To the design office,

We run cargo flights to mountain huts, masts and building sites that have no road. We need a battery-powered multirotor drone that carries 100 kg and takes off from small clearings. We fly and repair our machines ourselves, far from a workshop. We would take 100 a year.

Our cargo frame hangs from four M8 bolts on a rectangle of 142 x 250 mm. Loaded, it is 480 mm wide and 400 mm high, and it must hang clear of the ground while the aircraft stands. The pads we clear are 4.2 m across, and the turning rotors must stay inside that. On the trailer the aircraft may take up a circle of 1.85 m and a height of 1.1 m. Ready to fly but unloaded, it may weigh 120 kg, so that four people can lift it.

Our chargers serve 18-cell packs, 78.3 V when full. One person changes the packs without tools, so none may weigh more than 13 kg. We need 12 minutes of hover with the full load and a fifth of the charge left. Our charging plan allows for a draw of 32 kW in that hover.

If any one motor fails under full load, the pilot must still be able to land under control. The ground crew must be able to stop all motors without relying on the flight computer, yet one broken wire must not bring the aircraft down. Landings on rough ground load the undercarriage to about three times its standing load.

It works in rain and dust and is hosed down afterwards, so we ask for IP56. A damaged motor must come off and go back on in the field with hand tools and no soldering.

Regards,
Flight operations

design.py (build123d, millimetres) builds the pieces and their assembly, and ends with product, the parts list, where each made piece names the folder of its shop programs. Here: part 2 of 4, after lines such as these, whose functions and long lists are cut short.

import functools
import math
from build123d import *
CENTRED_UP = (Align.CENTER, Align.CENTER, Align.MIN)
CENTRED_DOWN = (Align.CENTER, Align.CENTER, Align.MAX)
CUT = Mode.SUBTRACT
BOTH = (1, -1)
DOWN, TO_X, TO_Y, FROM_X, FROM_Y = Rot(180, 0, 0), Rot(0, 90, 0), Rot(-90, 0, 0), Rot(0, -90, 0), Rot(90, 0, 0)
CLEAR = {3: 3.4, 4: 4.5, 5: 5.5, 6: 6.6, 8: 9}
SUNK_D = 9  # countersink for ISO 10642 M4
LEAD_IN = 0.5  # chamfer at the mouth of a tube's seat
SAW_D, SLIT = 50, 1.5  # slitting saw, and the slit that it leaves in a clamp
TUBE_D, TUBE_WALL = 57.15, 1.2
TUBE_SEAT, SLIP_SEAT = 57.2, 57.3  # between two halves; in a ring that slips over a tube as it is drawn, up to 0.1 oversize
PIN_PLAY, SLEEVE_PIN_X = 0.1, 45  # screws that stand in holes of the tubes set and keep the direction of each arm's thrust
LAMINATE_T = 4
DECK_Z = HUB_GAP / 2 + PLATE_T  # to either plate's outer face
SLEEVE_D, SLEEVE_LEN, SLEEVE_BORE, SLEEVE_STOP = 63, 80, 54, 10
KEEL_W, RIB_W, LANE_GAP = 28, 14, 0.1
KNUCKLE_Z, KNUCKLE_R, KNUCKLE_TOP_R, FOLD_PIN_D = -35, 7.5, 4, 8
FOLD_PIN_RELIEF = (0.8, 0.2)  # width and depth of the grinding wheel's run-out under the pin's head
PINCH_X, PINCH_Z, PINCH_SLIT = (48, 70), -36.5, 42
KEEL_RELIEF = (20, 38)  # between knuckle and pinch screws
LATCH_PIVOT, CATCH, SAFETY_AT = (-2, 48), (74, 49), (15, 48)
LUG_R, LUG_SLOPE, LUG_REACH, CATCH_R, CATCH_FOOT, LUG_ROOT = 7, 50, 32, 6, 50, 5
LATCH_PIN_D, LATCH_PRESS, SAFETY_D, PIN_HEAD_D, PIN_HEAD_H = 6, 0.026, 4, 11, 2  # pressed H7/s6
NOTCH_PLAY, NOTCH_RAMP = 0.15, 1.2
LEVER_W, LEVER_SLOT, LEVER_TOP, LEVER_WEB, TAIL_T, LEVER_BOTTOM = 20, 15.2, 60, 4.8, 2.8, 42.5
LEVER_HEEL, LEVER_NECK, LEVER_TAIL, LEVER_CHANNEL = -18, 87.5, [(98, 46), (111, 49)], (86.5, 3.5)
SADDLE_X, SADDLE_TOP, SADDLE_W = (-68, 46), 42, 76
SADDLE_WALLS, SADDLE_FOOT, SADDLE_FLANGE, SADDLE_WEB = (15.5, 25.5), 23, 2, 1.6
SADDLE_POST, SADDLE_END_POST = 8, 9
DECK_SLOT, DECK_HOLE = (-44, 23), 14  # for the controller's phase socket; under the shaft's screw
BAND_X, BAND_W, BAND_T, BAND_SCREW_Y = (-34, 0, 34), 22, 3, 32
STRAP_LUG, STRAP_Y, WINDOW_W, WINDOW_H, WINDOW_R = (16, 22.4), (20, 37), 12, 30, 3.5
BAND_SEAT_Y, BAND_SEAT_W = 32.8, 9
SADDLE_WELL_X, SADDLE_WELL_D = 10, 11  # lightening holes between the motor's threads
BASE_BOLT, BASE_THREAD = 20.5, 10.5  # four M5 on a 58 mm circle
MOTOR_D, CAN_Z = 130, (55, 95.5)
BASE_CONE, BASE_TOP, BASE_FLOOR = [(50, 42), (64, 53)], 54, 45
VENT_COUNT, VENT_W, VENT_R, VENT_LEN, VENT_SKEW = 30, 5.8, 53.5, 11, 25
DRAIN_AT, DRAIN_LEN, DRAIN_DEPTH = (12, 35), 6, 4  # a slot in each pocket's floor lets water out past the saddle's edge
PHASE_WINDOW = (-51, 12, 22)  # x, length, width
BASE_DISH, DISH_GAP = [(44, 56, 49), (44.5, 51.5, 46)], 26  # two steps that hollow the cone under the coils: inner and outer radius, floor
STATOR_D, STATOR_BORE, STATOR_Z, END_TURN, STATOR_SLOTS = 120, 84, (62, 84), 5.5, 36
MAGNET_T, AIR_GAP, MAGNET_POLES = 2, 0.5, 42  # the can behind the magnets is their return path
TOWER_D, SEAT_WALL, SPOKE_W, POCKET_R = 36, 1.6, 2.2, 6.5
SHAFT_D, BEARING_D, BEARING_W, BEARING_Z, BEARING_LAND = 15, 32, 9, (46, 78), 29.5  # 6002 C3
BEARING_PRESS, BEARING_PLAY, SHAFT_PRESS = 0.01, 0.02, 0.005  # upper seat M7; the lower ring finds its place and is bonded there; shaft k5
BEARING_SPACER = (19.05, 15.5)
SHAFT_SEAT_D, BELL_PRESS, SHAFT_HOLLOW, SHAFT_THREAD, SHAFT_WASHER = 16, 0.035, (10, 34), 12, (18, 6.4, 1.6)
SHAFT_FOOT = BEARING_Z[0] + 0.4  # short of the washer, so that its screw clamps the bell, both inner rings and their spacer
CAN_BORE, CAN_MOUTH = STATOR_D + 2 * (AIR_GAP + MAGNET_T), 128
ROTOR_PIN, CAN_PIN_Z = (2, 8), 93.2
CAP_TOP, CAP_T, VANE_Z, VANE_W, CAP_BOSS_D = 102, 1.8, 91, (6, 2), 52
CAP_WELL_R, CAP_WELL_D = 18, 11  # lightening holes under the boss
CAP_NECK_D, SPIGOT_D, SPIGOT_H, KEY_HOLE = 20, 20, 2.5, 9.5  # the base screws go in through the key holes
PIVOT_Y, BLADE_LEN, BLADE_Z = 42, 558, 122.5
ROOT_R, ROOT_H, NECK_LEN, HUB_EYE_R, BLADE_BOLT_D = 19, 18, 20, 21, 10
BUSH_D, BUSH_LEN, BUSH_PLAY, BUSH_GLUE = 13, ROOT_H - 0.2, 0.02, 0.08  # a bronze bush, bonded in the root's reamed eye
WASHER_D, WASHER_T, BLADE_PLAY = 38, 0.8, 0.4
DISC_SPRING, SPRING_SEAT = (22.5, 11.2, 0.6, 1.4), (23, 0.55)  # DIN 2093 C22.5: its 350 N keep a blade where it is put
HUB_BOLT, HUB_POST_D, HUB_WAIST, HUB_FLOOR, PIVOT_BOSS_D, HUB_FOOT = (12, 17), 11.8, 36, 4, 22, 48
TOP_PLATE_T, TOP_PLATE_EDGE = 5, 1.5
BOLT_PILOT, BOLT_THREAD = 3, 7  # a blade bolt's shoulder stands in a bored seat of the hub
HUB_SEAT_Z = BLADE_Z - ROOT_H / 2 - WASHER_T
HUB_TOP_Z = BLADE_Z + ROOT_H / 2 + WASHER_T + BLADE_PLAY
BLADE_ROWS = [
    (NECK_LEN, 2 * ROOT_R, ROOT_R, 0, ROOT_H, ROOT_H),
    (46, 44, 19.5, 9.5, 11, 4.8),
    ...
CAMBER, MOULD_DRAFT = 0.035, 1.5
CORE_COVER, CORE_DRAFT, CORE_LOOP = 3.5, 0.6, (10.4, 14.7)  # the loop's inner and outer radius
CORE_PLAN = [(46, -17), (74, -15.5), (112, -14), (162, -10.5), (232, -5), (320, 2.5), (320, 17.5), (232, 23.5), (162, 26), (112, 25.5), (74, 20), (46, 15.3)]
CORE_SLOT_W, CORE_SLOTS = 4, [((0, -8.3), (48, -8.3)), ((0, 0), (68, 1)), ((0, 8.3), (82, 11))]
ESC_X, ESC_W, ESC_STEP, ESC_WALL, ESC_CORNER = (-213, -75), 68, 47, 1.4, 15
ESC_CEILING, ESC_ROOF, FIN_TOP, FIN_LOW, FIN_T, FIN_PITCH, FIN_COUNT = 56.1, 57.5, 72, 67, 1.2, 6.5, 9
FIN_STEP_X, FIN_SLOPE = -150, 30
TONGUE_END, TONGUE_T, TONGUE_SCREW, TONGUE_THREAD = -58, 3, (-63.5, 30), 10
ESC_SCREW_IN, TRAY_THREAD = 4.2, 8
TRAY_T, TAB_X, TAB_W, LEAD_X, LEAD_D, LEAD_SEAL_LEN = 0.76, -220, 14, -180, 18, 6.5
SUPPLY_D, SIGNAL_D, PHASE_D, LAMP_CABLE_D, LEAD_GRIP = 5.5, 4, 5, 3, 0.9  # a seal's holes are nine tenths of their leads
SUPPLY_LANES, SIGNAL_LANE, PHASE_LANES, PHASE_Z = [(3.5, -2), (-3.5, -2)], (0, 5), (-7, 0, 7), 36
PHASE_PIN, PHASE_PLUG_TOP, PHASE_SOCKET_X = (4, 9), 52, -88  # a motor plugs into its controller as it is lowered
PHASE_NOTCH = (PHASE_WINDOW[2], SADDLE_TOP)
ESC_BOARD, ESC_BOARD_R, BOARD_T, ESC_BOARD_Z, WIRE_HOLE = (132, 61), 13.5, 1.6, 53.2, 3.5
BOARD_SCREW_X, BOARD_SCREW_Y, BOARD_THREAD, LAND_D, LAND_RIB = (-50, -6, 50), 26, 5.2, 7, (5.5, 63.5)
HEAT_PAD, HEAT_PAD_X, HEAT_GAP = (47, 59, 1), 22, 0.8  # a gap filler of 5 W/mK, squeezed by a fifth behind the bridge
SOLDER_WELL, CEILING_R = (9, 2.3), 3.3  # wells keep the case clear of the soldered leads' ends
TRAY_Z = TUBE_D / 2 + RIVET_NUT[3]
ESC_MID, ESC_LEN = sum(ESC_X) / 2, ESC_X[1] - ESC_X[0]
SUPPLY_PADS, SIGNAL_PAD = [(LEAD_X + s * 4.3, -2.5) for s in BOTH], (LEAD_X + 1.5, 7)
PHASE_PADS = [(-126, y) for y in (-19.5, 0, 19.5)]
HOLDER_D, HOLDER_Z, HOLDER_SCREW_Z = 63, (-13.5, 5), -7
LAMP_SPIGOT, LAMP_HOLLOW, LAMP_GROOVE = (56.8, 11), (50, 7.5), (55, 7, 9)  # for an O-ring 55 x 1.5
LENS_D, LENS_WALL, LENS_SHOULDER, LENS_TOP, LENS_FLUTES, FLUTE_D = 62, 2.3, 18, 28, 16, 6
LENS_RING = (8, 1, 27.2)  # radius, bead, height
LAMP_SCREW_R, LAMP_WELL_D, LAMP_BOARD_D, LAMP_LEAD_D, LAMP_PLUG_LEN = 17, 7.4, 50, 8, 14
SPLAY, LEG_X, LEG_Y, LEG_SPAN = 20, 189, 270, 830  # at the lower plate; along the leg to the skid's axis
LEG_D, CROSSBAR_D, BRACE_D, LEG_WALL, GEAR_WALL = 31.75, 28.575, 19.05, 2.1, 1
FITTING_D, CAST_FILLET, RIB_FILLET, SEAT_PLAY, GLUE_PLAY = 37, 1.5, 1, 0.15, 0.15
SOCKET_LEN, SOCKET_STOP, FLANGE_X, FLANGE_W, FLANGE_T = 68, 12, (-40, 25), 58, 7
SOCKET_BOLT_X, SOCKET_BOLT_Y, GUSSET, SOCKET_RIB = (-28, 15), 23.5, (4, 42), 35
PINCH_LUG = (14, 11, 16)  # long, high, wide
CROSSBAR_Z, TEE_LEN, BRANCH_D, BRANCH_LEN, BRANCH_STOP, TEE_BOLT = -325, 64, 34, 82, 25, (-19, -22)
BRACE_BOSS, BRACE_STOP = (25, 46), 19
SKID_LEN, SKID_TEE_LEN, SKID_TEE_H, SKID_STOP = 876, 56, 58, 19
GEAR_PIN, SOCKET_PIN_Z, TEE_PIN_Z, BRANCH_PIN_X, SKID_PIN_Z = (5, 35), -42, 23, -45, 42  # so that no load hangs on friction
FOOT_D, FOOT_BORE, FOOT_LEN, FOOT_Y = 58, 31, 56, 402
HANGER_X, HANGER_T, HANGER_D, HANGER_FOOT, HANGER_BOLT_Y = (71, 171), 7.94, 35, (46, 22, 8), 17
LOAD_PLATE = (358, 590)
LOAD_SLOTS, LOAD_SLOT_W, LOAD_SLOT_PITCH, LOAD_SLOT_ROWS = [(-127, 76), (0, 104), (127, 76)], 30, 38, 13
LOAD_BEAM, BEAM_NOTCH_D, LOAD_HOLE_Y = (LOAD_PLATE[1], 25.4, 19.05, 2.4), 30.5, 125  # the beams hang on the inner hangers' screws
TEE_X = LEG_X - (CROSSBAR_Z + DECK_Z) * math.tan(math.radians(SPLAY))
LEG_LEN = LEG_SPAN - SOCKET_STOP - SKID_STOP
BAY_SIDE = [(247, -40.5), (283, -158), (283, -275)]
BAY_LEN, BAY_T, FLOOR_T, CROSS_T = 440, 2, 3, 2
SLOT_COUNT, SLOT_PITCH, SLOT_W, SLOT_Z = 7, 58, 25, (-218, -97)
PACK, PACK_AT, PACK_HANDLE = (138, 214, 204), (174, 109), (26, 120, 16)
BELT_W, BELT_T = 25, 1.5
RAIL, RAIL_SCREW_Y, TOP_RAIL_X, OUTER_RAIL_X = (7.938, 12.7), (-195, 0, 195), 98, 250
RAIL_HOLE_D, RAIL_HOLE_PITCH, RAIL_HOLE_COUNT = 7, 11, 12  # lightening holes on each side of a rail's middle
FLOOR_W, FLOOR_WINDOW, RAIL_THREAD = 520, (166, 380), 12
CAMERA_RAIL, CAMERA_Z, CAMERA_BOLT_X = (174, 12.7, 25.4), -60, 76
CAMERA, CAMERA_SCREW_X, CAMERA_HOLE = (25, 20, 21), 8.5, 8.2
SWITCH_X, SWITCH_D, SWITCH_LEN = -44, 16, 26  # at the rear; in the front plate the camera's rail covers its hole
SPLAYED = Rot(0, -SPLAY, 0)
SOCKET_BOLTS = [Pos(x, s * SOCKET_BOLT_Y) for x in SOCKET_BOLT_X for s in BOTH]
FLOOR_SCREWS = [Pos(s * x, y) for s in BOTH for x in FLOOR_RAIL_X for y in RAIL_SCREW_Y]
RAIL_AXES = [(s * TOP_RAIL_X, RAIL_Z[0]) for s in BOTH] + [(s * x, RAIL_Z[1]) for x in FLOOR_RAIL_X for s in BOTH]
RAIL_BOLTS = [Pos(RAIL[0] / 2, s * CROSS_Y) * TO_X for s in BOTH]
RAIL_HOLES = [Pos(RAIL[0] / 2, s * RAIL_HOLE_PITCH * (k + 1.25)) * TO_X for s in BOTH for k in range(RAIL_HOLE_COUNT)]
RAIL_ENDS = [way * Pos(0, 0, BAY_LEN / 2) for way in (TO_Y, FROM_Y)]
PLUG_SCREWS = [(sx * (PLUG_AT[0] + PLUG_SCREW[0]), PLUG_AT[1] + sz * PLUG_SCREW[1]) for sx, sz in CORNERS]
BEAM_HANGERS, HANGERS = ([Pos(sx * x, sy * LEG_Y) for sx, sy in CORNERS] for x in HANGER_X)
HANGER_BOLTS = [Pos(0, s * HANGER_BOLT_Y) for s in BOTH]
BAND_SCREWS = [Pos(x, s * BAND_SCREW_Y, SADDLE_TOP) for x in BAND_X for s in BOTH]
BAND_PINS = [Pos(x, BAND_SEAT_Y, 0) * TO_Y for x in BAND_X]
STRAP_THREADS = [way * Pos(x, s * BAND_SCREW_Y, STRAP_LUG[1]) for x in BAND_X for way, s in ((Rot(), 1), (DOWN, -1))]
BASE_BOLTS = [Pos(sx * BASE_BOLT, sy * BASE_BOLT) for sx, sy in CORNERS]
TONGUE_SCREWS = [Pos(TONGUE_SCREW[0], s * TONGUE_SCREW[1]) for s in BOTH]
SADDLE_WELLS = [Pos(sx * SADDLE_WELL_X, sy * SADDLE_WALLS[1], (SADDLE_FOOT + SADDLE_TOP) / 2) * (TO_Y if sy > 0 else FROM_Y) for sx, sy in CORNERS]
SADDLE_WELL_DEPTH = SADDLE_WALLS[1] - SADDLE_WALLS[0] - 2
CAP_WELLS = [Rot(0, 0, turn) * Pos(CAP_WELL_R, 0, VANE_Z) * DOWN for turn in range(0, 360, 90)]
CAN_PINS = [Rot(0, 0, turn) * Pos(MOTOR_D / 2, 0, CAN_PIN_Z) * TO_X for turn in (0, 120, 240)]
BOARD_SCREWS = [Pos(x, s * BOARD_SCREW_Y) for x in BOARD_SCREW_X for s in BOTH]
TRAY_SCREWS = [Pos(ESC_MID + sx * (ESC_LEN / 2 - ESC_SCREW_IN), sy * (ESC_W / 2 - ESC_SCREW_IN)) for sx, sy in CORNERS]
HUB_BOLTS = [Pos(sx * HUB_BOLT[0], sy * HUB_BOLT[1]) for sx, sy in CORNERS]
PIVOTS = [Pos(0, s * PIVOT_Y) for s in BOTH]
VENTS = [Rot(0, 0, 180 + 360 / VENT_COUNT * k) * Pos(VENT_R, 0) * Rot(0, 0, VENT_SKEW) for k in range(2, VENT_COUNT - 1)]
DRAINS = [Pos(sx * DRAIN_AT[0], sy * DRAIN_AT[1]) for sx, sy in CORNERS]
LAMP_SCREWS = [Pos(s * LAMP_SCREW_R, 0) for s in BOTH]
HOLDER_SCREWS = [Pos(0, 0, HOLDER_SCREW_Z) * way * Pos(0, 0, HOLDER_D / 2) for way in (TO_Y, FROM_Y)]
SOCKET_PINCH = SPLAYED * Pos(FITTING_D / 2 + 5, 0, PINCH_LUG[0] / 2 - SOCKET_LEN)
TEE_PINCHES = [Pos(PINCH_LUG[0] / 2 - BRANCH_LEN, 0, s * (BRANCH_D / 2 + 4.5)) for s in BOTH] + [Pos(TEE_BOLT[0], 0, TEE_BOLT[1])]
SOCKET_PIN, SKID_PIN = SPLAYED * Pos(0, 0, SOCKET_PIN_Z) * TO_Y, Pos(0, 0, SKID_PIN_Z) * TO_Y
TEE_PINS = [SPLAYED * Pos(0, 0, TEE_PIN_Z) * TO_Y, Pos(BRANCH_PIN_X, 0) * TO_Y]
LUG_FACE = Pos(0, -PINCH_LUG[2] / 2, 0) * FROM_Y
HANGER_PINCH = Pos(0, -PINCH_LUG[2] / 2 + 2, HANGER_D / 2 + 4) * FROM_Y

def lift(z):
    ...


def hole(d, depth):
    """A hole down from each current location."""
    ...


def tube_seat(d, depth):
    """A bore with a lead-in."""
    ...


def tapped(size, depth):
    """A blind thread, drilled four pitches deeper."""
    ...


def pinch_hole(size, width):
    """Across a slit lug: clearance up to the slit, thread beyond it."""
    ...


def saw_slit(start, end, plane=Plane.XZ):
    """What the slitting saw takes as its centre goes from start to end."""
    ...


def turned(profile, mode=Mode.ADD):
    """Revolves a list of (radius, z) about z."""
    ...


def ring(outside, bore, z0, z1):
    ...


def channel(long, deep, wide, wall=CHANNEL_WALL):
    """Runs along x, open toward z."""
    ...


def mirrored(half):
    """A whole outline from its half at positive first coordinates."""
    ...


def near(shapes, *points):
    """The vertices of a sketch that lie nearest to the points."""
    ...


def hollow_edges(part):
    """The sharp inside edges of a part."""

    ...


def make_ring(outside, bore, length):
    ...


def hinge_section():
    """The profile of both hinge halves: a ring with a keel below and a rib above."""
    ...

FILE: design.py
def hinge_sleeve(way, lug):
    """What both halves share. way: -1 for the inner half, 1 for the outer; lug: the side view of what stays of the rib."""
    top, bottom = SLEEVE_D / 2, KNUCKLE_Z - KNUCKLE_R
    with BuildSketch(Plane.XZ) as side:
        with Locations((way * SLEEVE_LEN / 2, (top + bottom) / 2)):
            Rectangle(SLEEVE_LEN, top - bottom)
        with Locations((0, KNUCKLE_Z)):
            Rectangle(2 * KNUCKLE_R, 2 * KNUCKLE_R)
        fillet(near(side.vertices(), (-way * KNUCKLE_R, bottom)), KNUCKLE_R - 0.01)
        fillet(near(side.vertices(), (-way * KNUCKLE_R, KNUCKLE_Z + KNUCKLE_R)), KNUCKLE_TOP_R)
        with Locations((way * sum(KEEL_RELIEF) / 2, -top - 0.5)):
            RectangleRounded(KEEL_RELIEF[1] - KEEL_RELIEF[0], top, LUG_ROOT, align=(Align.CENTER, Align.MAX), mode=CUT)
        add(lug)
        roots = [v for v in side.vertices() if abs(v.Y - top) < 1e-6 and 1 < way * v.X < SLEEVE_LEN - 1]
        fillet(roots, LUG_ROOT)
    extrude(Plane.YZ * hinge_section(), SLEEVE_LEN, both=True)
    extrude(side.sketch, SLEEVE_D, both=True, mode=Mode.INTERSECT)
    with Locations([(-way * KNUCKLE_R, s * (KEEL_W + RIB_W) / 2, KNUCKLE_Z) for s in BOTH]):
        Box(2 * KNUCKLE_R, RIB_W, 4 * KNUCKLE_R, mode=CUT)
    with Locations(Pos(way * SLEEVE_LEN, 0) * (TO_X if way > 0 else FROM_X)):
        tube_seat(SLIP_SEAT, SLEEVE_LEN - SLEEVE_STOP)
    with Locations(sleeve_pins(way)):
        hole(4, 5)
    with Locations(pinch_places(way)):
        pinch_hole(4, KEEL_W)
    with Locations(Pos(0, -top, KNUCKLE_Z) * FROM_Y):
        hole(FOLD_PIN_D, SLEEVE_D)
    saw_slit(*hinge_slit(way))


def pinch_places(way):
    return [Pos(way * x, -KEEL_W / 2, PINCH_Z) * FROM_Y for x in PINCH_X]


def sleeve_pins(way):
    return [Pos(way * SLEEVE_PIN_X, 0) * side * lift(SLEEVE_D / 2) for side in (TO_Y, FROM_Y)]


def hinge_slit(way):
    z = -TUBE_SEAT / 2 - SAW_D / 2 + 1.5
    return (way * (SLEEVE_LEN + SAW_D), z), (way * PINCH_SLIT, z)


def lug_foot(centre, radius):
    """Where a slope of LUG_SLOPE that touches the circle meets the sleeve, and where it meets the circle's top."""
    slope = math.radians(LUG_SLOPE)
    shoulder = (centre[0] - radius * math.tan(slope / 2), centre[1] + radius)
    return (shoulder[0] - (shoulder[1] - SLEEVE_D / 2) / math.tan(slope), SLEEVE_D / 2), shoulder


def make_inner_hinge():
    """The fork, and the lug that the lever turns on; the lug's slope stops the open lever."""
    foot, shoulder = lug_foot(LATCH_PIVOT, LUG_R)
    under = SLEEVE_D / 2 + 1
    with BuildSketch() as lug:
        Polygon(foot, (0, foot[1]), (0, under), (LUG_REACH, under), (LUG_REACH, under + 9), (LUG_REACH - 10, shoulder[1]), shoulder, align=None)
        fillet(near(lug.vertices(), shoulder), LUG_R)
    with BuildPart() as hinge:
        hinge_sleeve(-1, lug.sketch)
        with Locations((0, 0, KNUCKLE_Z)):
            Box(2 * (KNUCKLE_R + LANE_GAP), RIB_W + 2 * LANE_GAP, 4 * KNUCKLE_R, mode=CUT)
        for d, (x, z) in ((LATCH_PIN_D, LATCH_PIVOT), (CLEAR[SAFETY_D], SAFETY_AT)):
            with Locations(Pos(x, 0, z) * FROM_Y):
                Hole(d / 2)
    return hinge.part


def make_outer_hinge():
    """The tongue, and the lug that holds the catch pin."""
    top, start = CATCH[1] + CATCH_R, CATCH[0] - CATCH_R
    with BuildSketch() as lug:
        Polygon((CATCH_FOOT, SLEEVE_D / 2), (SLEEVE_LEN, SLEEVE_D / 2), (SLEEVE_LEN, top), (start, top), align=None)
        fillet(lug.vertices().group_by(Axis.Y)[-1], CATCH_R - 1)
    with BuildPart() as hinge:
        hinge_sleeve(1, lug.sketch)
        lane = (KEEL_W - RIB_W) / 2 + 5 * LANE_GAP
        with Locations([(0, s * (RIB_W / 2 - LANE_GAP + lane / 2), KNUCKLE_Z) for s in BOTH]):
            Box(2 * (KNUCKLE_R + LANE_GAP), lane, 4 * KNUCKLE_R, mode=CUT)
        with Locations(Pos(CATCH[0], 0, CATCH[1]) * FROM_Y):
            Hole(LATCH_PIN_D / 2)
    return hinge.part


def make_latch_lever():
    """A channel that drops over both lugs; its notch takes the catch pin a little above the pivot, so that the arm's weight pulls it shut."""
    web, notch, face = LEVER_TOP - LEVER_WEB, LATCH_PIN_D / 2 + 0.05, LATCH_PIN_D / 2 + NOTCH_PLAY
    dip, tip = LEVER_TAIL
    with BuildPart() as lever:
        with BuildSketch(Plane.XZ) as side:
            heel = [(LEVER_HEEL, LEVER_TOP), (LEVER_HEEL, web), (LEVER_HEEL + 11, LEVER_BOTTOM)]
            hook = [(LEVER_NECK - 4, LEVER_BOTTOM), (LEVER_NECK + 1, web - 2)]
            tail = [(dip[0] - 1, dip[1] - TAIL_T), (tip[0], tip[1] - TAIL_T), tip, dip, (LEVER_NECK, LEVER_TOP)]
            Polygon(*heel, *hook, *tail, align=None)
            fillet(near(side.vertices(), hook[1]), 3)
            fillet(near(side.vertices(), dip), 4)
            with Locations(CATCH):
                SlotCenterPoint(((face - notch) / 2, 0), (face - notch, 0), 2 * notch, mode=CUT)
                Polygon((-notch, 0), (-notch - 1.6, -8), (face + NOTCH_RAMP, -8), (face, -3), (face, 0), align=None, mode=CUT)
            for d, centre in ((LATCH_PIN_D, LATCH_PIVOT), (SAFETY_D, SAFETY_AT)):
                with Locations(centre):
                    Circle(d / 2 + 0.05, mode=CUT)
        extrude(amount=LEVER_W / 2, both=True)
        with BuildSketch(Plane.XY.offset(web)), Locations((LEVER_CHANNEL[0], 0)):
            RectangleRounded(2 * LEVER_NECK, LEVER_SLOT, LEVER_CHANNEL[1], align=(Align.MAX, Align.CENTER))
        extrude(amount=-LEVER_W, mode=CUT)
    return lever.part


def fold_pin_profile():
    r, groove = FOLD_PIN_D / 2 - 0.02, -KEEL_W - 0.05  # the groove takes a DIN 6799 clip of 6
    shank = [(0, groove - 3), (r - 0.5, groove - 3), (r, groove - 2.5), (r, groove - 0.8), (3, groove - 0.8), (3, groove), (r, groove)]
    wide, deep = FOLD_PIN_RELIEF
    return shank + [(r, -wide), (r - deep, -wide)] + pin_head(r - deep)


def latch_pin_profile():
    r = (LATCH_PIN_D + LATCH_PRESS) / 2
    return [(0, -LEVER_W - 1), (r - 0.4, -LEVER_W - 1), (r, -LEVER_W - 0.6)] + pin_head(r)


def pin_head(r):
    return [(r, 0), (PIN_HEAD_D / 2, 0), (PIN_HEAD_D / 2, PIN_HEAD_H - 0.5), (PIN_HEAD_D / 2 - 0.5, PIN_HEAD_H), (0, PIN_HEAD_H)]


def make_turned(profile):
    with BuildPart() as piece:
        turned(profile)
    return piece.part


def make_fold_pin():
    return make_turned(fold_pin_profile())


def make_latch_pin():
    return make_turned(latch_pin_profile())


def make_safety_pin():
    r = SAFETY_D / 2  # its locking balls are left out
    return make_turned([(0, -LEVER_W - 4), (r, -LEVER_W - 4), (r, 0), (3.5, 0), (3.5, 6), (2, 6), (2, 8), (0, 8)])


# ---------------------------------------------------------------- pod
def saddle_section():
    """A closed box that keeps its shape when the straps pull: a web on the tube, a deck under the motor, the phase socket between them."""
    with BuildSketch() as duct:
        Polygon(*mirrored([(SADDLE_WALLS[0], SADDLE_FOOT), (SADDLE_WALLS[0], SADDLE_TOP - SADDLE_WEB)]), align=None)
        Circle(TUBE_SEAT / 2 + SADDLE_WEB, mode=CUT)
        fillet(duct.vertices(), 1.5)
    with BuildSketch() as section:
        Polygon(*mirrored([(SADDLE_W / 2, SADDLE_FOOT), (SADDLE_W / 2, SADDLE_TOP)]), align=None)
        Circle(TUBE_SEAT / 2, mode=CUT)
        add(duct.sketch, mode=CUT)
    return section.sketch


def saddle_pockets():
    """(from x, to x, floor's y) between the posts that the screws pass through; the middle two leave the motor's threads their walls."""
    starts = [SADDLE_X[0] + SADDLE_END_POST] + [x + SADDLE_POST / 2 for x in BAND_X]
    ends = [x - SADDLE_POST / 2 for x in BAND_X] + [SADDLE_X[1] + WINDOW_R]
    deep, shallow = SADDLE_WALLS[0] + 3, SADDLE_WALLS[1]
    return list(zip(starts, ends, (deep, shallow, shallow, deep)))


def make_saddle():
    with BuildPart() as saddle:
        extrude(Plane.YZ.offset(SADDLE_X[0]) * saddle_section(), SADDLE_X[1] - SADDLE_X[0], dir=(1, 0, 0))
        for start, end, floor in saddle_pockets():
            for s in BOTH:
                with BuildSketch(Plane.XZ.offset(s * floor)), Locations(((start + end) / 2, (SADDLE_FOOT + SADDLE_TOP) / 2)):
                    RectangleRounded(end - start, SADDLE_TOP - SADDLE_FOOT - 2 * SADDLE_FLANGE, WINDOW_R)
                extrude(amount=s * SADDLE_W, mode=CUT)
        with BuildSketch(Plane.XY.offset(SADDLE_TOP)):
            Circle(DECK_HOLE / 2)
            with Locations((DECK_SLOT[0], 0)):
                RectangleRounded(-SADDLE_X[0], DECK_SLOT[1], WINDOW_R, align=(Align.MAX, Align.CENTER))
        extrude(amount=-2 * SADDLE_WEB, mode=CUT)
        with Locations(SADDLE_WELLS):
            hole(SADDLE_WELL_D, SADDLE_WELL_DEPTH)
        with Locations(BAND_SCREWS):
            CounterSinkHole(CLEAR[4] / 2, SUNK_D / 2, counter_sink_angle=90)
        with Locations((0, 0, SADDLE_TOP)):
            with Locations(BASE_BOLTS):
                tapped(5, BASE_THREAD)
            with Locations(TONGUE_SCREWS):
                tapped(4, TONGUE_THREAD)
    return saddle.part


def strap_section():
    with BuildSketch() as section:
        Circle(TUBE_SEAT / 2 + BAND_T)
        Rectangle(2 * BAND_SEAT_Y, BAND_SEAT_W)
        with GridLocations(0, sum(STRAP_LUG), 1, 2):
            Rectangle(2 * STRAP_Y[1], STRAP_LUG[1] - STRAP_LUG[0])
        with Locations(Rot(0, 0, 180)):
            Circle(TUBE_SEAT / 2, mode=CUT)
        with Locations((STRAP_Y[0], 0)):
            Rectangle(SADDLE_W, 2 * STRAP_LUG[1], align=(Align.MIN, Align.CENTER), mode=Mode.INTERSECT)
    return section.sketch


def make_side_strap():
    """Bands round the tube's side, which the two saddles draw tight; the tube shows between them."""
    with BuildPart() as strap:
        extrude(Plane.YZ.offset(SADDLE_X[0]) * strap_section(), SADDLE_X[1] - SADDLE_X[0], dir=(1, 0, 0))
        with BuildSketch(Plane.XZ), Locations([(x - (BAND_W + WINDOW_W) / 2, 0) for x in BAND_X]):
            RectangleRounded(WINDOW_W, WINDOW_H, WINDOW_R)
        extrude(amount=SADDLE_W, both=True, mode=CUT)
        with Locations(BAND_PINS):
            hole(4, 2 * BAND_T)
        with Locations(STRAP_THREADS):
            hole(4, STRAP_LUG[1] - STRAP_LUG[0])
    return strap.part


# ---------------------------------------------------------------- motor
def base_outside():
    """The motor base's turned outside, from its foot to the tower's top."""
    seat, tower_top = STATOR_BORE / 2 - 0.025, BEARING_Z[1] + BEARING_W
    ledge = [(BASE_CONE[1][0], BASE_TOP), (seat + 1.5, BASE_TOP), (seat + 1.5, STATOR_Z[0]), (seat, STATOR_Z[0])]
    return BASE_CONE + ledge + [(seat, STATOR_Z[1] - 0.5), (seat - 0.5, STATOR_Z[1]), (TOWER_D / 2, STATOR_Z[1]), (TOWER_D / 2, tower_top)]


def base_bore():
    """Two bearing seats with a land between them, from the top down."""
    r, land, top, low = (BEARING_D - BEARING_PRESS) / 2, BEARING_LAND / 2, BEARING_Z[1] + BEARING_W, BEARING_Z[0] + BEARING_W
    upper = [(r + 0.5, top), (r, top - 0.5), (r, BEARING_Z[1]), (land, BEARING_Z[1])]
    slip = (BEARING_D + BEARING_PLAY) / 2
    return upper + [(land, low), (slip, low), (slip, SADDLE_TOP + 0.5), (slip + 0.5, SADDLE_TOP)]


def base_dish(inner, outer):
    """A ring that stops short of the phase plug's window."""
    middle = (inner + outer) / 2
    with BuildSketch() as dish:
        with BuildLine(mode=Mode.PRIVATE) as path:
            CenterArc((0, 0), middle, DISH_GAP - 180, 360 - 2 * DISH_GAP)
        SlotArc(path.edge(), outer - inner)
    return dish.sketch


def base_drains():
    with BuildSketch() as drains, Locations(DRAINS):
        SlotCenterToCenter(DRAIN_LEN, VENT_W, rotation=90)
    return drains.sketch


def make_motor_base():
    with BuildPart() as base:
        turned(base_outside() + base_bore())
        with BuildSketch(Plane.XY.offset(BASE_FLOOR)) as pockets:
            Circle(STATOR_BORE / 2 - SEAT_WALL)
            Circle(TOWER_D / 2 + 0.2, mode=CUT)
            Rectangle(MOTOR_D, SPOKE_W, mode=CUT)
            Rectangle(SPOKE_W, MOTOR_D, mode=CUT)
            fillet(pockets.vertices(), POCKET_R)
        extrude(amount=CAP_TOP - BASE_FLOOR, mode=CUT)
        with BuildSketch(Plane.XY.offset(SADDLE_TOP)):
            with Locations(VENTS):
                SlotCenterToCenter(VENT_LEN, VENT_W)
            with Locations((PHASE_WINDOW[0], 0)):
                RectangleRounded(*PHASE_WINDOW[1:], WINDOW_R)
            with Locations(BASE_BOLTS):
                Circle(CLEAR[5] / 2)
        extrude(amount=BASE_TOP - SADDLE_TOP, mode=CUT)
        extrude(Plane.XY.offset(SADDLE_TOP) * base_drains(), DRAIN_DEPTH, mode=CUT)
        for inner, outer, floor in BASE_DISH:
            extrude(Plane.XY.offset(floor) * base_dish(inner, outer), BASE_TOP - floor, mode=CUT)
    return base.part


def make_stator():
    """The tooth tips, the yoke, and the coils as one band."""
    low, high = STATOR_Z
    with BuildPart() as stator:
        with BuildSketch(Plane.XY.offset(low)):
            Circle(STATOR_D / 2)
            Circle(STATOR_BORE / 2, mode=CUT)
            with PolarLocations(STATOR_D / 2, STATOR_SLOTS):
                Rectangle(3, 2.5, mode=CUT)
        extrude(amount=high - low)
        inner, outer = STATOR_BORE / 2 + 3, STATOR_D / 2 - 2
        side = [(inner, high + END_TURN - 2), (inner, low - END_TURN + 2), (inner + 2, low - END_TURN), (outer - 2, low - END_TURN)]
        turned(side + [(outer, low - END_TURN + 2), (outer, high + END_TURN - 2), (outer - 2, high + END_TURN), (inner + 2, high + END_TURN)])
    return stator.part


def make_magnet_ring():
    with BuildPart() as magnets:
        with BuildSketch(Plane.XY.offset(STATOR_Z[0])):
            Circle(CAN_BORE / 2 - 0.03)
            Circle(STATOR_D / 2 + AIR_GAP, mode=CUT)
            with PolarLocations(STATOR_D / 2 + AIR_GAP, MAGNET_POLES):
                Rectangle(MAGNET_T, 1.5, mode=CUT)
        extrude(amount=STATOR_Z[1] - STATOR_Z[0])
    return magnets.part


def can_profile():
    """Full thickness only behind the magnets, which stop on a land."""
    (low, top), (first, last), thin, seat = CAN_Z, STATOR_Z, CAN_MOUTH / 2, CAN_BORE / 2
    mouth = [(thin + 0.3, top), (thin, top - 0.3), (thin, last + 1), (seat - 0.8, last + 1)]
    skirt = [(seat - 0.8, last), (seat, last), (seat, first - 0.5), (thin, first - 1), (thin, low)]
    return [(MOTOR_D / 2, low), (MOTOR_D / 2, top)] + mouth + skirt


def make_rotor_can():
    with BuildPart() as can:
        turned(can_profile())
        with Locations(CAN_PINS):
            hole(*ROTOR_PIN)
    return can.part


def cap_outside():
    """The bell cap as turned, from its neck on the upper bearing to its top."""
    seat, neck = CAN_MOUTH / 2 + 0.025, BEARING_Z[1] + BEARING_W
    under = [(CAP_NECK_D / 2, neck), (CAP_NECK_D / 2, VANE_Z), (seat - 0.4, VANE_Z), (seat, VANE_Z + 0.4), (seat, CAN_Z[1]), (MOTOR_D / 2, CAN_Z[1])]
    return under + [(MOTOR_D / 2, CAP_TOP - 0.4), (MOTOR_D / 2 - 0.4, CAP_TOP)]


def cap_bore():
    r = SHAFT_SEAT_D / 2
    return [(r + 0.4, CAP_TOP), (r, CAP_TOP - 0.4), (r, BEARING_Z[1] + BEARING_W)]


def make_bell_cap():
    """Twelve vanes under a closed top pump the cooling air out between the cap and the can."""
    with BuildPart() as cap:
        turned(cap_outside() + cap_bore())
        with BuildSketch(Plane.XY.offset(VANE_Z)) as gaps:
            Circle(MOTOR_D / 2 + 10)
            Circle(CAP_BOSS_D / 2, mode=CUT)
            for k in range(6):
                Rectangle(2 * MOTOR_D, VANE_W[k % 2], rotation=30 * k, mode=CUT)
            fillet(gaps.vertices().sort_by_distance((0, 0, 0))[:24], 3.5)
        extrude(amount=CAP_TOP - CAP_T - VANE_Z, mode=CUT)
        with Locations(HUB_BOLTS):
            Hole(5 / 2)
        with Locations(CAN_PINS):
            hole(ROTOR_PIN[0], ROTOR_PIN[1] + 1)
        with Locations(BASE_BOLTS):
            Hole(KEY_HOLE / 2)
        with Locations(CAP_WELLS):
            hole(CAP_WELL_D, CAP_TOP - CAP_T - VANE_Z)
    return cap.part


def shaft_profile():
    """The shaft is pressed into the bell, and guides it for 20 mm before the magnets reach the stator; its head centres the propeller."""
    r, seat, head = (SHAFT_D + SHAFT_PRESS) / 2, (SHAFT_SEAT_D + BELL_PRESS) / 2, SPIGOT_D / 2 - 0.02
    neck, top = BEARING_Z[1] + BEARING_W + 0.2, CAP_TOP + SPIGOT_H
    shank = [(0, SHAFT_FOOT), (r - 0.4, SHAFT_FOOT), (r, SHAFT_FOOT + 1), (r, neck), (seat - 0.3, neck), (seat, neck + 1), (seat, CAP_TOP)]
    return shank + [(head, CAP_TOP), (head, top - 0.4), (head - 0.4, top), (0, top)]


def make_bearing_spacer():
    return make_ring(*BEARING_SPACER, BEARING_Z[1] - BEARING_Z[0] - BEARING_W)


def make_motor_shaft():
    with BuildPart() as shaft:
        turned(shaft_profile())
        with Locations(lift(SHAFT_FOOT) * DOWN):
            tapped(6, SHAFT_THREAD)
        with Locations(lift(CAP_TOP + SPIGOT_H)):
            hole(*SHAFT_HOLLOW)
    return shaft.part


# ---------------------------------------------------------------- propeller
def hub_outline():
    with BuildSketch() as outline:
        Rectangle(HUB_WAIST, 2 * PIVOT_Y)
        with Locations(PIVOTS):
            Circle(HUB_EYE_R)
        fillet(outline.vertices().filter_by(lambda v: abs(v.Y) < PIVOT_Y - 1), 8)
    return outline.sketch


def make_propeller_hub():
    """A foot on the shaft's spigot, a floor under the blades, and four posts that stop the folded blades."""
    floor = HUB_SEAT_Z - HUB_FLOOR
    with BuildPart() as hub:
        extrude(Plane.XY.offset(floor) * hub_outline(), HUB_FLOOR)
        with BuildSketch(Plane.XY.offset(CAP_TOP)) as foot:
            RectangleRounded(HUB_WAIST, HUB_FOOT, 3)
            SlotCenterToCenter(2 * PIVOT_Y, PIVOT_BOSS_D, rotation=90)
            fillet(foot.vertices().filter_by(lambda v: abs(abs(v.X) - PIVOT_BOSS_D / 2) < 0.01 and abs(v.Y) < PIVOT_Y - 1), 3.5)
        extrude(amount=floor - CAP_TOP)
        with Locations((0, 0, HUB_SEAT_Z)), Locations(HUB_BOLTS):
            Cylinder(HUB_POST_D / 2, HUB_TOP_Z - HUB_SEAT_Z, align=CENTRED_UP)
        Hole(SPIGOT_D / 2)
        with Locations(HUB_BOLTS):
            Hole(CLEAR[5] / 2)
        with Locations(PIVOTS):
            Hole(8 / 2)
            with Locations(lift(HUB_SEAT_Z)):
                hole(BLADE_BOLT_D, BOLT_PILOT)
    return hub.part


def make_top_plate():
    with BuildPart() as plate:
        extrude(hub_outline(), TOP_PLATE_T)
        chamfer(plate.edges().group_by(Axis.Z)[-1], TOP_PLATE_EDGE)
        with Locations(HUB_BOLTS):
            Hole(CLEAR[5] / 2)
        with Locations(PIVOTS):
            Hole(BLADE_BOLT_D / 2)
            with Locations(DOWN):
                hole(*SPRING_SEAT)
    return plate.part

def blade_faces(row, hand):
    """Points on the lower and upper face of one section, from the leading edge back."""
    x, chord, lead, angle, thick, edge = row
    lower, upper = [], []
    for u in (0, 0.04, 0.12, 0.25, 0.42, 0.62, 0.82, 1):
        swell = (thick - edge) * 3.5 * math.sqrt(u) * (1 - u) ** 2
        mean = chord * ((0.5 - u) * math.tan(math.radians(angle)) + CAMBER * min(angle / 7, 1) * 4 * u * (1 - u))
        lean = (1 - 2 * u) * edge * math.tan(math.radians(MOULD_DRAFT))
        lower.append((x, hand * (lead - u * chord), mean - (edge + swell) / 2))
        upper.append((x, hand * (lead - u * chord - lean), mean + (edge + swell) / 2))
    return lower, upper


def blade_section(row):
    lower, upper = blade_faces(row, 1)
    steps = [0, 0.09, 0.2, 0.35, 0.52, 0.7, 0.86, 1]
    faces = [Edge.make_spline(points, parameters=steps) for points in (lower, upper)]
    return Face(Wire([faces[0], Edge.make_line(lower[-1], upper[-1]), faces[1], Edge.make_line(upper[0], lower[0])]))


def handed(part, hand):
    """hand 1 lifts turning anticlockwise as seen from above."""
    return part if hand > 0 else part.mirror(Plane.XZ)


@functools.cache
def blade_body():
    """The root runs into the wing without a step: their skins are knitted at the neck."""
    with BuildPart() as root:
        with BuildSketch(Plane.XY.offset(-ROOT_H / 2)):
            Circle(ROOT_R)
            Rectangle(2 * NECK_LEN, 2 * ROOT_R, align=(Align.MIN, Align.CENTER))
        extrude(amount=ROOT_H, taper=MOULD_DRAFT)
        split(bisect_by=Plane.YZ.offset(NECK_LEN), keep=Keep.BOTTOM)
    with BuildPart() as wing:
        loft([blade_section(row) for row in BLADE_ROWS])
    return Solid(Shell(root.faces().sort_by(Axis.X)[:-1] + wing.faces().sort_by(Axis.X)[1:]))


@functools.cache
def core_room():
    """All that lies under the cover, within the core's plan and between its slots."""
    (inner, outer), high, floor, body = CORE_LOOP, 2 * ROOT_H, Plane.XY.offset(-ROOT_H), blade_body()
    with BuildPart() as room:
        with BuildSketch(floor):
            with BuildLine():
                Polyline((0, -outer), *CORE_PLAN, (0, outer))
                ThreePointArc((0, outer), (-outer, 0), (0, -outer))
            make_face()
        extrude(amount=high, taper=CORE_DRAFT)
        add(lift(-CORE_COVER) * body, mode=Mode.INTERSECT)
        Cone(inner, inner + high * math.tan(math.radians(CORE_DRAFT)), high, mode=CUT)
        for start, end in CORE_SLOTS:
            with BuildSketch(floor.offset(high)):
                SlotCenterPoint((Vector(start) + Vector(end)) / 2, end, CORE_SLOT_W)
            extrude(amount=-high, taper=CORE_DRAFT, mode=CUT)
    return room.part


def make_blade_core(hand):
    room, body = core_room(), blade_body()
    with BuildPart() as core:
        add(room)
        add(body, mode=Mode.INTERSECT)
    return handed(core.part, hand)


def make_blade(hand):
    room, body = core_room(), blade_body()
    with BuildPart() as blade:
        add(body)
        add(room, mode=CUT)
        Hole(BUSH_D / 2)
    return handed(blade.part, hand)


def bush_profile():
    outside, bore, lead = (BUSH_D - BUSH_GLUE) / 2, (BLADE_BOLT_D + BUSH_PLAY) / 2, 0.3
    return [(bore, 0), (outside, 0), (outside, BUSH_LEN - lead), (outside - lead, BUSH_LEN), (bore + lead, BUSH_LEN), (bore, BUSH_LEN - lead)]


def make_blade_bush():
    return make_turned(bush_profile())


def make_blade_ccw():
    return make_blade(1)


def make_blade_cw():
    return make_blade(-1)


def make_blade_washer():
    return make_ring(WASHER_D, BLADE_BOLT_D + 0.3, WASHER_T)


# ---------------------------------------------------------------- speed controller
def esc_section():
    half, low = ESC_W / 2, TRAY_Z + TRAY_T
    with BuildSketch() as section:
        Polygon(*mirrored([(half, low), (half, ESC_STEP), (half - 0.8, ESC_STEP + 0.8), (half - 0.8, ESC_ROOF - 1.5), (half - 2.3, ESC_ROOF)]), align=None)
        with Locations((0, ESC_ROOF)):
            with GridLocations(FIN_PITCH, 0, FIN_COUNT - 2, 1):
                Rectangle(FIN_T, FIN_TOP - ESC_ROOF, align=(Align.CENTER, Align.MIN))
            with GridLocations(FIN_PITCH * (FIN_COUNT - 1), 0, 2, 1):
                Rectangle(FIN_T, FIN_LOW - ESC_ROOF - 1, align=(Align.CENTER, Align.MIN))
            with GridLocations(2 * BOARD_SCREW_Y, 0, 2, 1):  # the board's screws have their threads in these ribs
                Rectangle(LAND_RIB[0], LAND_RIB[1] - ESC_ROOF, align=(Align.CENTER, Align.MIN))
    return section.sketch


def board_holes(pads):
    """Where the leads are soldered in. The board hangs face down, so its y is the pod's -y."""
    return [Pos(x - ESC_MID, -y) for x, y in pads]


def case_room(lands=False, pedestal=False):
    """The case's hollow in plan, about its middle: whole, round the lands of the board's screws, or round the heat pad's pedestal too."""
    with BuildSketch() as room:
        RectangleRounded(ESC_LEN - 2 * ESC_WALL, ESC_W - 2 * ESC_WALL - 1.6, ESC_CORNER)
        if pedestal:
            with Locations((HEAT_PAD_X, 0)):
                Rectangle(BOARD_SCREW_X[2] - BOARD_SCREW_X[1], ESC_W, mode=CUT)
        if lands:
            for x, y, _ in (place.position for place in BOARD_SCREWS):
                SlotCenterPoint((x, 1.5 * y), (x, y), LAND_D, mode=CUT)
            offset(amount=-CEILING_R)
            offset(amount=CEILING_R)
    return room.sketch


def make_controller_case():
    """A finned tub, open toward the tube, with a tongue that lies on the saddle."""
    (start, end), low = ESC_X, TRAY_Z + TRAY_T
    slope = (FIN_TOP - ESC_ROOF) / math.tan(math.radians(FIN_SLOPE))
    skirt = RectangleRounded(ESC_LEN - 2 * ESC_WALL, ESC_W - 2 * ESC_WALL, ESC_CORNER)
    rooms = [(skirt, ESC_STEP - 1), (case_room(), ESC_BOARD_Z), (case_room(lands=True), ESC_BOARD_Z + HEAT_GAP), (case_room(lands=True, pedestal=True), ESC_CEILING)]
    with BuildPart() as case:
        extrude(Plane.YZ.offset(start) * esc_section(), TONGUE_END - start, dir=(1, 0, 0))
        with BuildSketch(Plane.XZ):
            tongue = [(end, SADDLE_TOP), (TONGUE_END, SADDLE_TOP), (TONGUE_END, SADDLE_TOP + TONGUE_T), (end, SADDLE_TOP + TONGUE_T)]
            fins = [(end, FIN_LOW), (FIN_STEP_X, FIN_LOW), (FIN_STEP_X, FIN_TOP), (start + slope, FIN_TOP), (start, ESC_ROOF)]
            Polygon((start, low), (end, low), *tongue, *fins, align=None)
        extrude(amount=ESC_W, both=True, mode=Mode.INTERSECT)
        for room, ceiling in rooms:
            extrude(Pos(ESC_MID, 0, low) * room, ceiling - low, dir=(0, 0, 1), mode=CUT)
        with Locations(Pos(ESC_MID, 0, ESC_BOARD_Z) * DOWN):
            with Locations(board_holes(PHASE_PADS)):
                hole(*SOLDER_WELL)
            with Locations(BOARD_SCREWS):
                tapped(3, BOARD_THREAD)
        with Locations((end, 0, PHASE_NOTCH[1])):
            Box(4 * ESC_WALL, PHASE_NOTCH[0], ESC_STEP - low, align=CENTRED_DOWN, mode=CUT)
        with Locations(TONGUE_SCREWS):
            Hole(CLEAR[4] / 2)
        with Locations([Pos(0, 0, low) * place * DOWN for place in TRAY_SCREWS]):
            tapped(3, TRAY_THREAD)
    return case.part


def make_controller_tray():
    with BuildPart() as tray:
        with BuildSketch():
            with Locations((ESC_MID, 0)):
                RectangleRounded(ESC_LEN, ESC_W, 1.5)
            with Locations((TAB_X + TAB_W / 2, 0)):
                SlotCenterToCenter(TAB_W, TAB_W)
            for d, places in ((CLEAR[3], TRAY_SCREWS), (CLEAR[4], [(TAB_X, 0)]), (LEAD_D, [(LEAD_X, 0)])):
                with Locations(places):
                    Circle(d / 2, mode=CUT)
        extrude(amount=TRAY_T)
    return tray.part


def make_lead_seal():
    """Goes through the tray, the tube and its doubler, with z = 0 on the tray, and grips the controller's three leads."""
    with BuildPart() as seal:
        Cylinder(LEAD_D / 2 + 2, 1, align=CENTRED_UP)
        Cylinder(LEAD_D / 2 + 0.2, LEAD_SEAL_LEN, align=CENTRED_DOWN)
        chamfer(seal.edges().sort_by(Axis.Z)[0], LEAD_IN)
        for d, places in ((SUPPLY_D, SUPPLY_LANES), (SIGNAL_D, [SIGNAL_LANE])):
            with Locations(places):
                Hole(LEAD_GRIP * d / 2)
    return seal.part


def make_phase_plug():
    """The motor's half: bonded in its base's window, with three pins that point down."""
    (x, long, wide), (d, deep) = PHASE_WINDOW, PHASE_PIN
    with BuildPart() as plug:
        with BuildSketch(Plane.XY.offset(SADDLE_TOP)), Locations((x, 0)):
            RectangleRounded(long - 0.1, wide - 0.1, WINDOW_R)
        extrude(amount=PHASE_PLUG_TOP - SADDLE_TOP)
        with Locations([(x, lane, SADDLE_TOP) for lane in PHASE_LANES]):
            Cylinder(d / 2, deep, align=CENTRED_DOWN)
        chamfer(plug.edges().group_by(Axis.Z)[0], 0.8)
    return plug.part


def make_phase_socket():
    """The controller's half: it reaches through the case's notch and under the tongue into the saddle's slot, where its sockets face up."""
    (x, long, wide), (d, deep), low = PHASE_WINDOW, PHASE_PIN, TRAY_Z + TRAY_T
    with BuildPart() as socket:
        with BuildSketch(Plane.XY.offset(low)), Locations((PHASE_SOCKET_X, 0)):
            RectangleRounded(x + long / 2 - PHASE_SOCKET_X, wide, WINDOW_R, align=(Align.MIN, Align.CENTER))
        extrude(amount=SADDLE_TOP - low)
        with Locations([(x, lane, SADDLE_TOP) for lane in PHASE_LANES]):
            tube_seat(d, deep + 0.5)
        with Locations(Pos(SADDLE_X[0] - 2, 0, 0) * FROM_X):  # clear of the saddle's web
            hole(TUBE_SEAT + 2 * SADDLE_WEB + 0.4, -SADDLE_X[0])
    return socket.part


def make_controller_board():
    with BuildPart() as board:
        with BuildSketch():
            RectangleRounded(*ESC_BOARD, ESC_BOARD_R)
            for d, places in ((WIRE_HOLE, board_holes(SUPPLY_PADS + PHASE_PADS)), (3.2, BOARD_SCREWS)):
                with Locations(places):
                    Circle(d / 2, mode=CUT)
        extrude(amount=BOARD_T)
    return board.part


def make_heat_pad():
    with BuildPart() as pad:
        with BuildSketch():
            with Locations((HEAT_PAD_X, 0)):
                RectangleRounded(*HEAT_PAD[:2], 4)
            with Locations(board_holes(PHASE_PADS)):
                Circle(SOLDER_WELL[0] / 2 - 0.5, mode=CUT)
        extrude(amount=HEAT_PAD[2])
    return pad.part


# ---------------------------------------------------------------- lamp
def holder_outside():
    (spigot, top), (groove, z0, z1), r = LAMP_SPIGOT, LAMP_GROOVE, HOLDER_D / 2
    body = [(r, HOLDER_Z[0]), (r, HOLDER_Z[1]), (spigot / 2, HOLDER_Z[1])]
    return body + [(spigot / 2, z0), (groove / 2, z0), (groove / 2, z1), (spigot / 2, z1), (spigot / 2, top - 0.6), (spigot / 2 - 0.6, top)]


def holder_bore():
    (hollow, deep), seat = LAMP_HOLLOW, SLIP_SEAT / 2
    lead = [(LAMP_LEAD_D / 2, LAMP_SPIGOT[1]), (LAMP_LEAD_D / 2, deep)]
    return lead + [(hollow / 2, deep), (hollow / 2, 0), (seat, 0), (seat, HOLDER_Z[0] + 0.5), (seat + 0.5, HOLDER_Z[0])]


def make_lamp_holder():
    with BuildPart() as holder:
        turned(holder_outside() + holder_bore())
        with Locations(LAMP_SCREWS):
            Hole(3 / 2)
        with Locations(HOLDER_SCREWS):
            hole(3, 5)
    return holder.part


def make_lamp_board():
    with BuildPart() as board:
        Cylinder(LAMP_BOARD_D / 2, BOARD_T, align=CENTRED_UP)
        with Locations(LAMP_SCREWS):
            Hole(3.2 / 2)
    return board.part


def lens_dome(wall):
    """The lens as a solid, wall thinner all round."""
    r, low, top = LENS_D / 2 - wall, HOLDER_Z[1], LENS_TOP - wall
    with BuildPart() as dome:
        with BuildSketch(Plane.XZ) as section:
            Polygon((0, low), (r, low), (r - 0.4, top - 2), (0, top), align=None)
            fillet(near(section.vertices(), (r, top)), LENS_TOP - LENS_SHOULDER - 1 - wall)
        revolve(axis=Axis.Z)
    return dome.part


def make_lens():
    """A fluted dome; two wells take the screws that hold it and the board."""
    low, floor = HOLDER_Z[1], LAMP_SPIGOT[1] + BOARD_T
    outside, room, deep = lens_dome(0), lens_dome(LENS_WALL), LENS_TOP - floor
    with BuildPart() as lens:
        add(outside)
        with Locations((0, 0, low)), PolarLocations(LENS_D / 2 - 1, LENS_FLUTES):
            Cone(FLUTE_D / 2, FLUTE_D / 2 - 0.5, LENS_SHOULDER - low - 2, align=CENTRED_UP)
        with Locations(lift(LENS_RING[2])):
            Torus(*LENS_RING[:2])
        add(room, mode=CUT)
        with BuildPart(mode=Mode.PRIVATE) as wells:
            with Locations((0, 0, floor)), Locations(LAMP_SCREWS):
                Cone(LAMP_WELL_D / 2 + 1.5, LAMP_WELL_D / 2 + 1.9, deep, align=CENTRED_UP)
            add(outside, mode=Mode.INTERSECT)
        add(wells.part)
        with Locations(LAMP_SCREWS):
            Hole(CLEAR[3] / 2)
            with Locations((0, 0, floor + 2)):
                Cone(LAMP_WELL_D / 2, LAMP_WELL_D / 2 + 0.4, deep, align=CENTRED_UP, mode=CUT)
    return lens.part


# ---------------------------------------------------------------- landing gear
def socket_casting():
    """The leg socket without its bore: x outward, z = 0 on the lower plate."""
    long, high, wide = PINCH_LUG
    with BuildPart() as socket:
        with Locations(SPLAYED * Pos(0, 0, -SOCKET_LEN)):
            Cylinder(FITTING_D / 2, SOCKET_LEN + 10, rotation=(0, 0, 180), align=CENTRED_UP)
        split(bisect_by=Plane.XY, keep=Keep.BOTTOM)
        with BuildSketch(), Locations((sum(FLANGE_X) / 2, 0)):
            RectangleRounded(FLANGE_X[1] - FLANGE_X[0], FLANGE_W, 5)
        extrude(amount=-FLANGE_T)
        with Locations(SOCKET_PINCH * Pos(-1, 0)):
            Box(high + 4, wide, long)
        fillet(hollow_edges(socket.part), CAST_FILLET)
        with BuildSketch(Plane.XZ):
            Polygon((FLANGE_X[0] + 2, -FLANGE_T), (-1, -GUSSET[1]), (0, -FLANGE_T), align=None)
        extrude(amount=GUSSET[0] / 2, both=True)
        with BuildSketch(Plane(SPLAYED * Plane.YZ.location)):
            Polygon(*mirrored([(FITTING_D / 2 - 1, -SOCKET_RIB), (FLANGE_W / 2 - 1, -FLANGE_T + 2)]), align=None)
        extrude(amount=GUSSET[0] / 2, both=True)
        fillet(hollow_edges(socket.part), RIB_FILLET)
    return socket.part


SOCKET_MOUTH = SPLAYED * Pos(0, 0, -SOCKET_LEN) * DOWN
SOCKET_SLIT = [tuple((SPLAYED * Pos(LEG_D / 2 + SAW_D / 2 - 1, 0, z)).position)[::2] for z in (-SOCKET_LEN - SAW_D, 18 - SOCKET_LEN)]


def make_leg_socket():
    casting = socket_casting()
    with BuildPart() as socket:
        add(casting)
        with Locations(SOCKET_MOUTH):
            tube_seat(LEG_D + SEAT_PLAY, SOCKET_LEN - SOCKET_STOP)
        with Locations(SOCKET_PIN):
            Hole(GEAR_PIN[0] / 2)
        with Locations(SOCKET_BOLTS):
            hole(CLEAR[5], FLANGE_T)
        with Locations(SOCKET_PINCH * LUG_FACE):
            pinch_hole(4, PINCH_LUG[2])
        saw_slit(*SOCKET_SLIT)
    return socket.part


def tee_casting(hand):
    """The leg tee without its bores: the crossbar leaves along -x, the side brace along hand * y."""
    long, high, wide = PINCH_LUG
    with BuildPart() as tee:
        with Locations(SPLAYED):
            Cylinder(FITTING_D / 2, TEE_LEN)
        with Locations(FROM_X):
            Cylinder(BRANCH_D / 2, BRANCH_LEN, align=CENTRED_UP)
        with Locations(TO_Y if hand > 0 else FROM_Y):
            Cylinder(BRACE_BOSS[0] / 2, BRACE_BOSS[1], align=CENTRED_UP)
        with Locations(TEE_PINCHES[:2]):
            Box(long, wide, high + 2)
        with Locations(TEE_PINCHES[2] * Pos(4, 0, 1.5)):
            Box(long + 6, wide, high + 3)
        fillet(hollow_edges(tee.part), CAST_FILLET)
    return tee.part


TEE_SLITS = [[(-BRANCH_LEN - SAW_D, s * (CROSSBAR_D + SAW_D - 3) / 2), (x, s * (CROSSBAR_D + SAW_D - 3) / 2)] for s, x in ((1, -62), (-1, TEE_BOLT[0]))]


def make_leg_tee(hand):
    casting = tee_casting(hand)
    with BuildPart() as tee:
        add(casting)
        with Locations(SPLAYED * Pos(0, 0, TEE_LEN / 2)):
            tube_seat(LEG_D + SEAT_PLAY, TEE_LEN)
        with Locations(FROM_X * Pos(0, 0, BRANCH_LEN)):
            tube_seat(CROSSBAR_D + SEAT_PLAY, BRANCH_LEN - BRANCH_STOP)
        with Locations((TO_Y if hand > 0 else FROM_Y) * Pos(0, 0, BRACE_BOSS[1])):
            tube_seat(BRACE_D + GLUE_PLAY, BRACE_BOSS[1] - BRACE_STOP)
        with Locations(TEE_PINS):
            Hole(GEAR_PIN[0] / 2)
        with Locations([place * Rot(0, 0, 90 - 90 * hand) * LUG_FACE for place in TEE_PINCHES]):
            pinch_hole(4, PINCH_LUG[2])
        for ends in TEE_SLITS:
            saw_slit(*ends)
    return tee.part


def make_leg_tee_right():
    return make_leg_tee(1)


def make_leg_tee_left():
    return make_leg_tee(-1)


def skid_tee_casting():
    """The skid runs along y, the leg along z."""
    with BuildPart() as tee:
        with Locations(TO_Y):
            Cylinder(FITTING_D / 2 + 0.5, SKID_TEE_LEN)
        Cylinder(FITTING_D / 2, SKID_TEE_H, align=CENTRED_UP)
        fillet(hollow_edges(tee.part), CAST_FILLET)
    return tee.part


def make_skid_tee():
    casting = skid_tee_casting()
    with BuildPart() as tee:
        add(casting)
        with Locations((0, 0, SKID_TEE_H)):
            tube_seat(LEG_D + GLUE_PLAY, SKID_TEE_H - SKID_STOP)
        with Locations(TO_Y * lift(SKID_TEE_LEN / 2)):
            tube_seat(LEG_D + GLUE_PLAY, SKID_TEE_LEN)
        with Locations(SKID_PIN):
            Hole(GEAR_PIN[0] / 2)
    return tee.part


TEE_ON_LEG = LEG_SPAN + (CROSSBAR_Z + DECK_Z) / math.cos(math.radians(SPLAY))
LEG_PINS = [lift(z - SKID_STOP) * TO_Y for z in (SKID_PIN_Z, TEE_ON_LEG + TEE_PIN_Z, LEG_SPAN + SOCKET_PIN_Z)]
CROSSBAR_PINS = [lift(TEE_X - BRANCH_STOP + s * (TEE_X + BRANCH_PIN_X)) * TO_Y for s in BOTH]


def make_pinned_tube(d, wall, length, pins):
    with BuildPart() as tube:
        ring(d, d - 2 * wall, 0, length)
        with Locations(pins):
            Hole(GEAR_PIN[0] / 2)
    return tube.part


def make_leg():
    return make_pinned_tube(LEG_D, LEG_WALL, LEG_LEN, LEG_PINS)


def make_skid():
    return make_ring(LEG_D, LEG_D - 2 * GEAR_WALL, SKID_LEN)


def make_crossbar():
    return make_pinned_tube(CROSSBAR_D, TUBE_WALL, 2 * (TEE_X - BRANCH_STOP), CROSSBAR_PINS)


def make_side_brace():
    return make_ring(BRACE_D, BRACE_D - 2 * GEAR_WALL, 2 * (LEG_Y - BRACE_STOP))


def make_skid_sleeve():
    return make_ring(FOOT_D, FOOT_BORE, FOOT_LEN)


def hanger_blank(drop):
    """A slit ring on the crossbar, with a foot for the load plate or for a beam."""
    wide, _, thick = HANGER_FOOT
    with BuildPart() as hanger:
        with BuildSketch(Plane.YZ):
            Circle(HANGER_D / 2)
            Rectangle(PINCH_LUG[2] - 4, HANGER_D / 2 + 8.5, align=(Align.CENTER, Align.MIN))
            with Locations((0, -drop)):
                Rectangle(wide, thick, align=(Align.CENTER, Align.MIN))
            Circle(CROSSBAR_D / 2 + 0.05, mode=CUT)
            Rectangle(SLIT, HANGER_D, align=(Align.CENTER, Align.MIN), mode=CUT)
        extrude(amount=HANGER_T / 2, both=True)
    return hanger.part


def hanger_threads(drop):
    return [lift(-drop) * place * DOWN for place in HANGER_BOLTS]


def make_hanger(drop):
    blank = hanger_blank(drop)
    with BuildPart() as hanger:
        add(blank)
        with Locations(hanger_threads(drop)):
            hole(4, HANGER_FOOT[2])
        with Locations(HANGER_PINCH):
            pinch_hole(3, PINCH_LUG[2] - 4)
    return hanger.part


def make_load_plate():
    with BuildPart() as plate:
        with BuildSketch():
            RectangleRounded(*LOAD_PLATE, 4)
            with Locations([hanger * bolt for hanger in BEAM_HANGERS + HANGERS for bolt in HANGER_BOLTS]):
                Circle(CLEAR[4] / 2, mode=CUT)
            with GridLocations(2 * HANGER_X[0], 2 * LOAD_HOLE_Y, 2, 2):  # the load mount: four M8
                Circle(CLEAR[8] / 2, mode=CUT)
            for x, length in LOAD_SLOTS:
                with Locations((x, 0)), GridLocations(0, LOAD_SLOT_PITCH, 1, LOAD_SLOT_ROWS):
                    RectangleRounded(length, LOAD_SLOT_W, 8, mode=CUT)
        extrude(amount=LAMINATE_T)
    return plate.part


def make_load_beam():
    """Its flanges are notched for the crossbars, and the hangers stand on its floor."""
    with BuildPart() as beam:
        channel(*LOAD_BEAM)
        for size, x in ((4, LEG_Y + HANGER_BOLT_Y), (4, LEG_Y - HANGER_BOLT_Y), (8, LOAD_HOLE_Y)):
            with GridLocations(2 * x, 0, 2, 1):
                Hole(CLEAR[size] / 2)
        with BuildSketch(Plane.XZ), Locations([(s * LEG_Y, HANGER_FOOT[1] + BEAM_NOTCH_D / 2) for s in BOTH]):
            SlotCenterToCenter(BEAM_NOTCH_D, BEAM_NOTCH_D, rotation=90)
        extrude(amount=LOAD_BEAM[2], both=True, mode=CUT)
    return beam.part


# ---------------------------------------------------------------- battery bay
def make_bay_plate():
    """Drawn flat: its y is the aircraft's height over the arms."""
    holes = [(CLEAR[4], RAIL_AXES), (CLEAR[3], PLUG_SCREWS), (CAMERA_HOLE, [(0, CAMERA_Z)]), (SWITCH_D + 0.2, [(SWITCH_X, CAMERA_Z)])]
    holes += [(CLEAR[3], [(s * x, CAMERA_Z) for s in BOTH for x in (CAMERA_SCREW_X, CAMERA_BOLT_X)])]
    with BuildPart() as plate:
        with BuildSketch() as outline:
            Polygon(*mirrored(BAY_SIDE[::-1]), align=None)
            fillet(outline.vertices(), 6)
            with Locations((0, sum(SLOT_Z) / 2)), GridLocations(SLOT_PITCH, 0, SLOT_COUNT, 1):
                SlotOverall(SLOT_Z[1] - SLOT_Z[0], SLOT_W, rotation=90, mode=CUT)
            for d, places in holes:
                with Locations(places):
                    Circle(d / 2, mode=CUT)
        extrude(amount=BAY_T)
    return plate.part


def make_bay_floor():
    with BuildPart() as floor:
        with BuildSketch():
            RectangleRounded(FLOOR_W, BAY_LEN - 1, 4)
            RectangleRounded(*FLOOR_WINDOW, 20, mode=CUT)
            with Locations(FLOOR_SCREWS):
                Circle(CLEAR[4] / 2, mode=CUT)
            with GridLocations(2 * PACK_AT[0], 2 * PACK_AT[1], 2, 2):
                with GridLocations(PACK[0] + BELT_T + 1.6, 0, 2, 1):
                    SlotCenterToCenter(BELT_W + 1, 3.6, rotation=90, mode=CUT)
                with GridLocations(0, 100, 1, 2):
                    RectangleRounded(90, 56, 12, mode=CUT)
        extrude(amount=FLOOR_T)
    return floor.part


def make_bay_rail(screw_hole):
    """screw_hole: tapped in the floor's rails, clear in the two under the hub."""
    with BuildPart() as rail:
        Box(RAIL[0], BAY_LEN, RAIL[1])
        with Locations([(0, y) for y in RAIL_SCREW_Y]):
            Hole(screw_hole / 2)
        with Locations(RAIL_ENDS):
            tapped(4, RAIL_THREAD)
        with Locations(RAIL_HOLES):
            hole(RAIL_HOLE_D, RAIL[0])
        with Locations(RAIL_BOLTS):  # sunk, so that no head stands toward a pack
            CounterSinkHole(CLEAR[4] / 2, SUNK_D / 2, counter_sink_angle=90)
    return rail.part
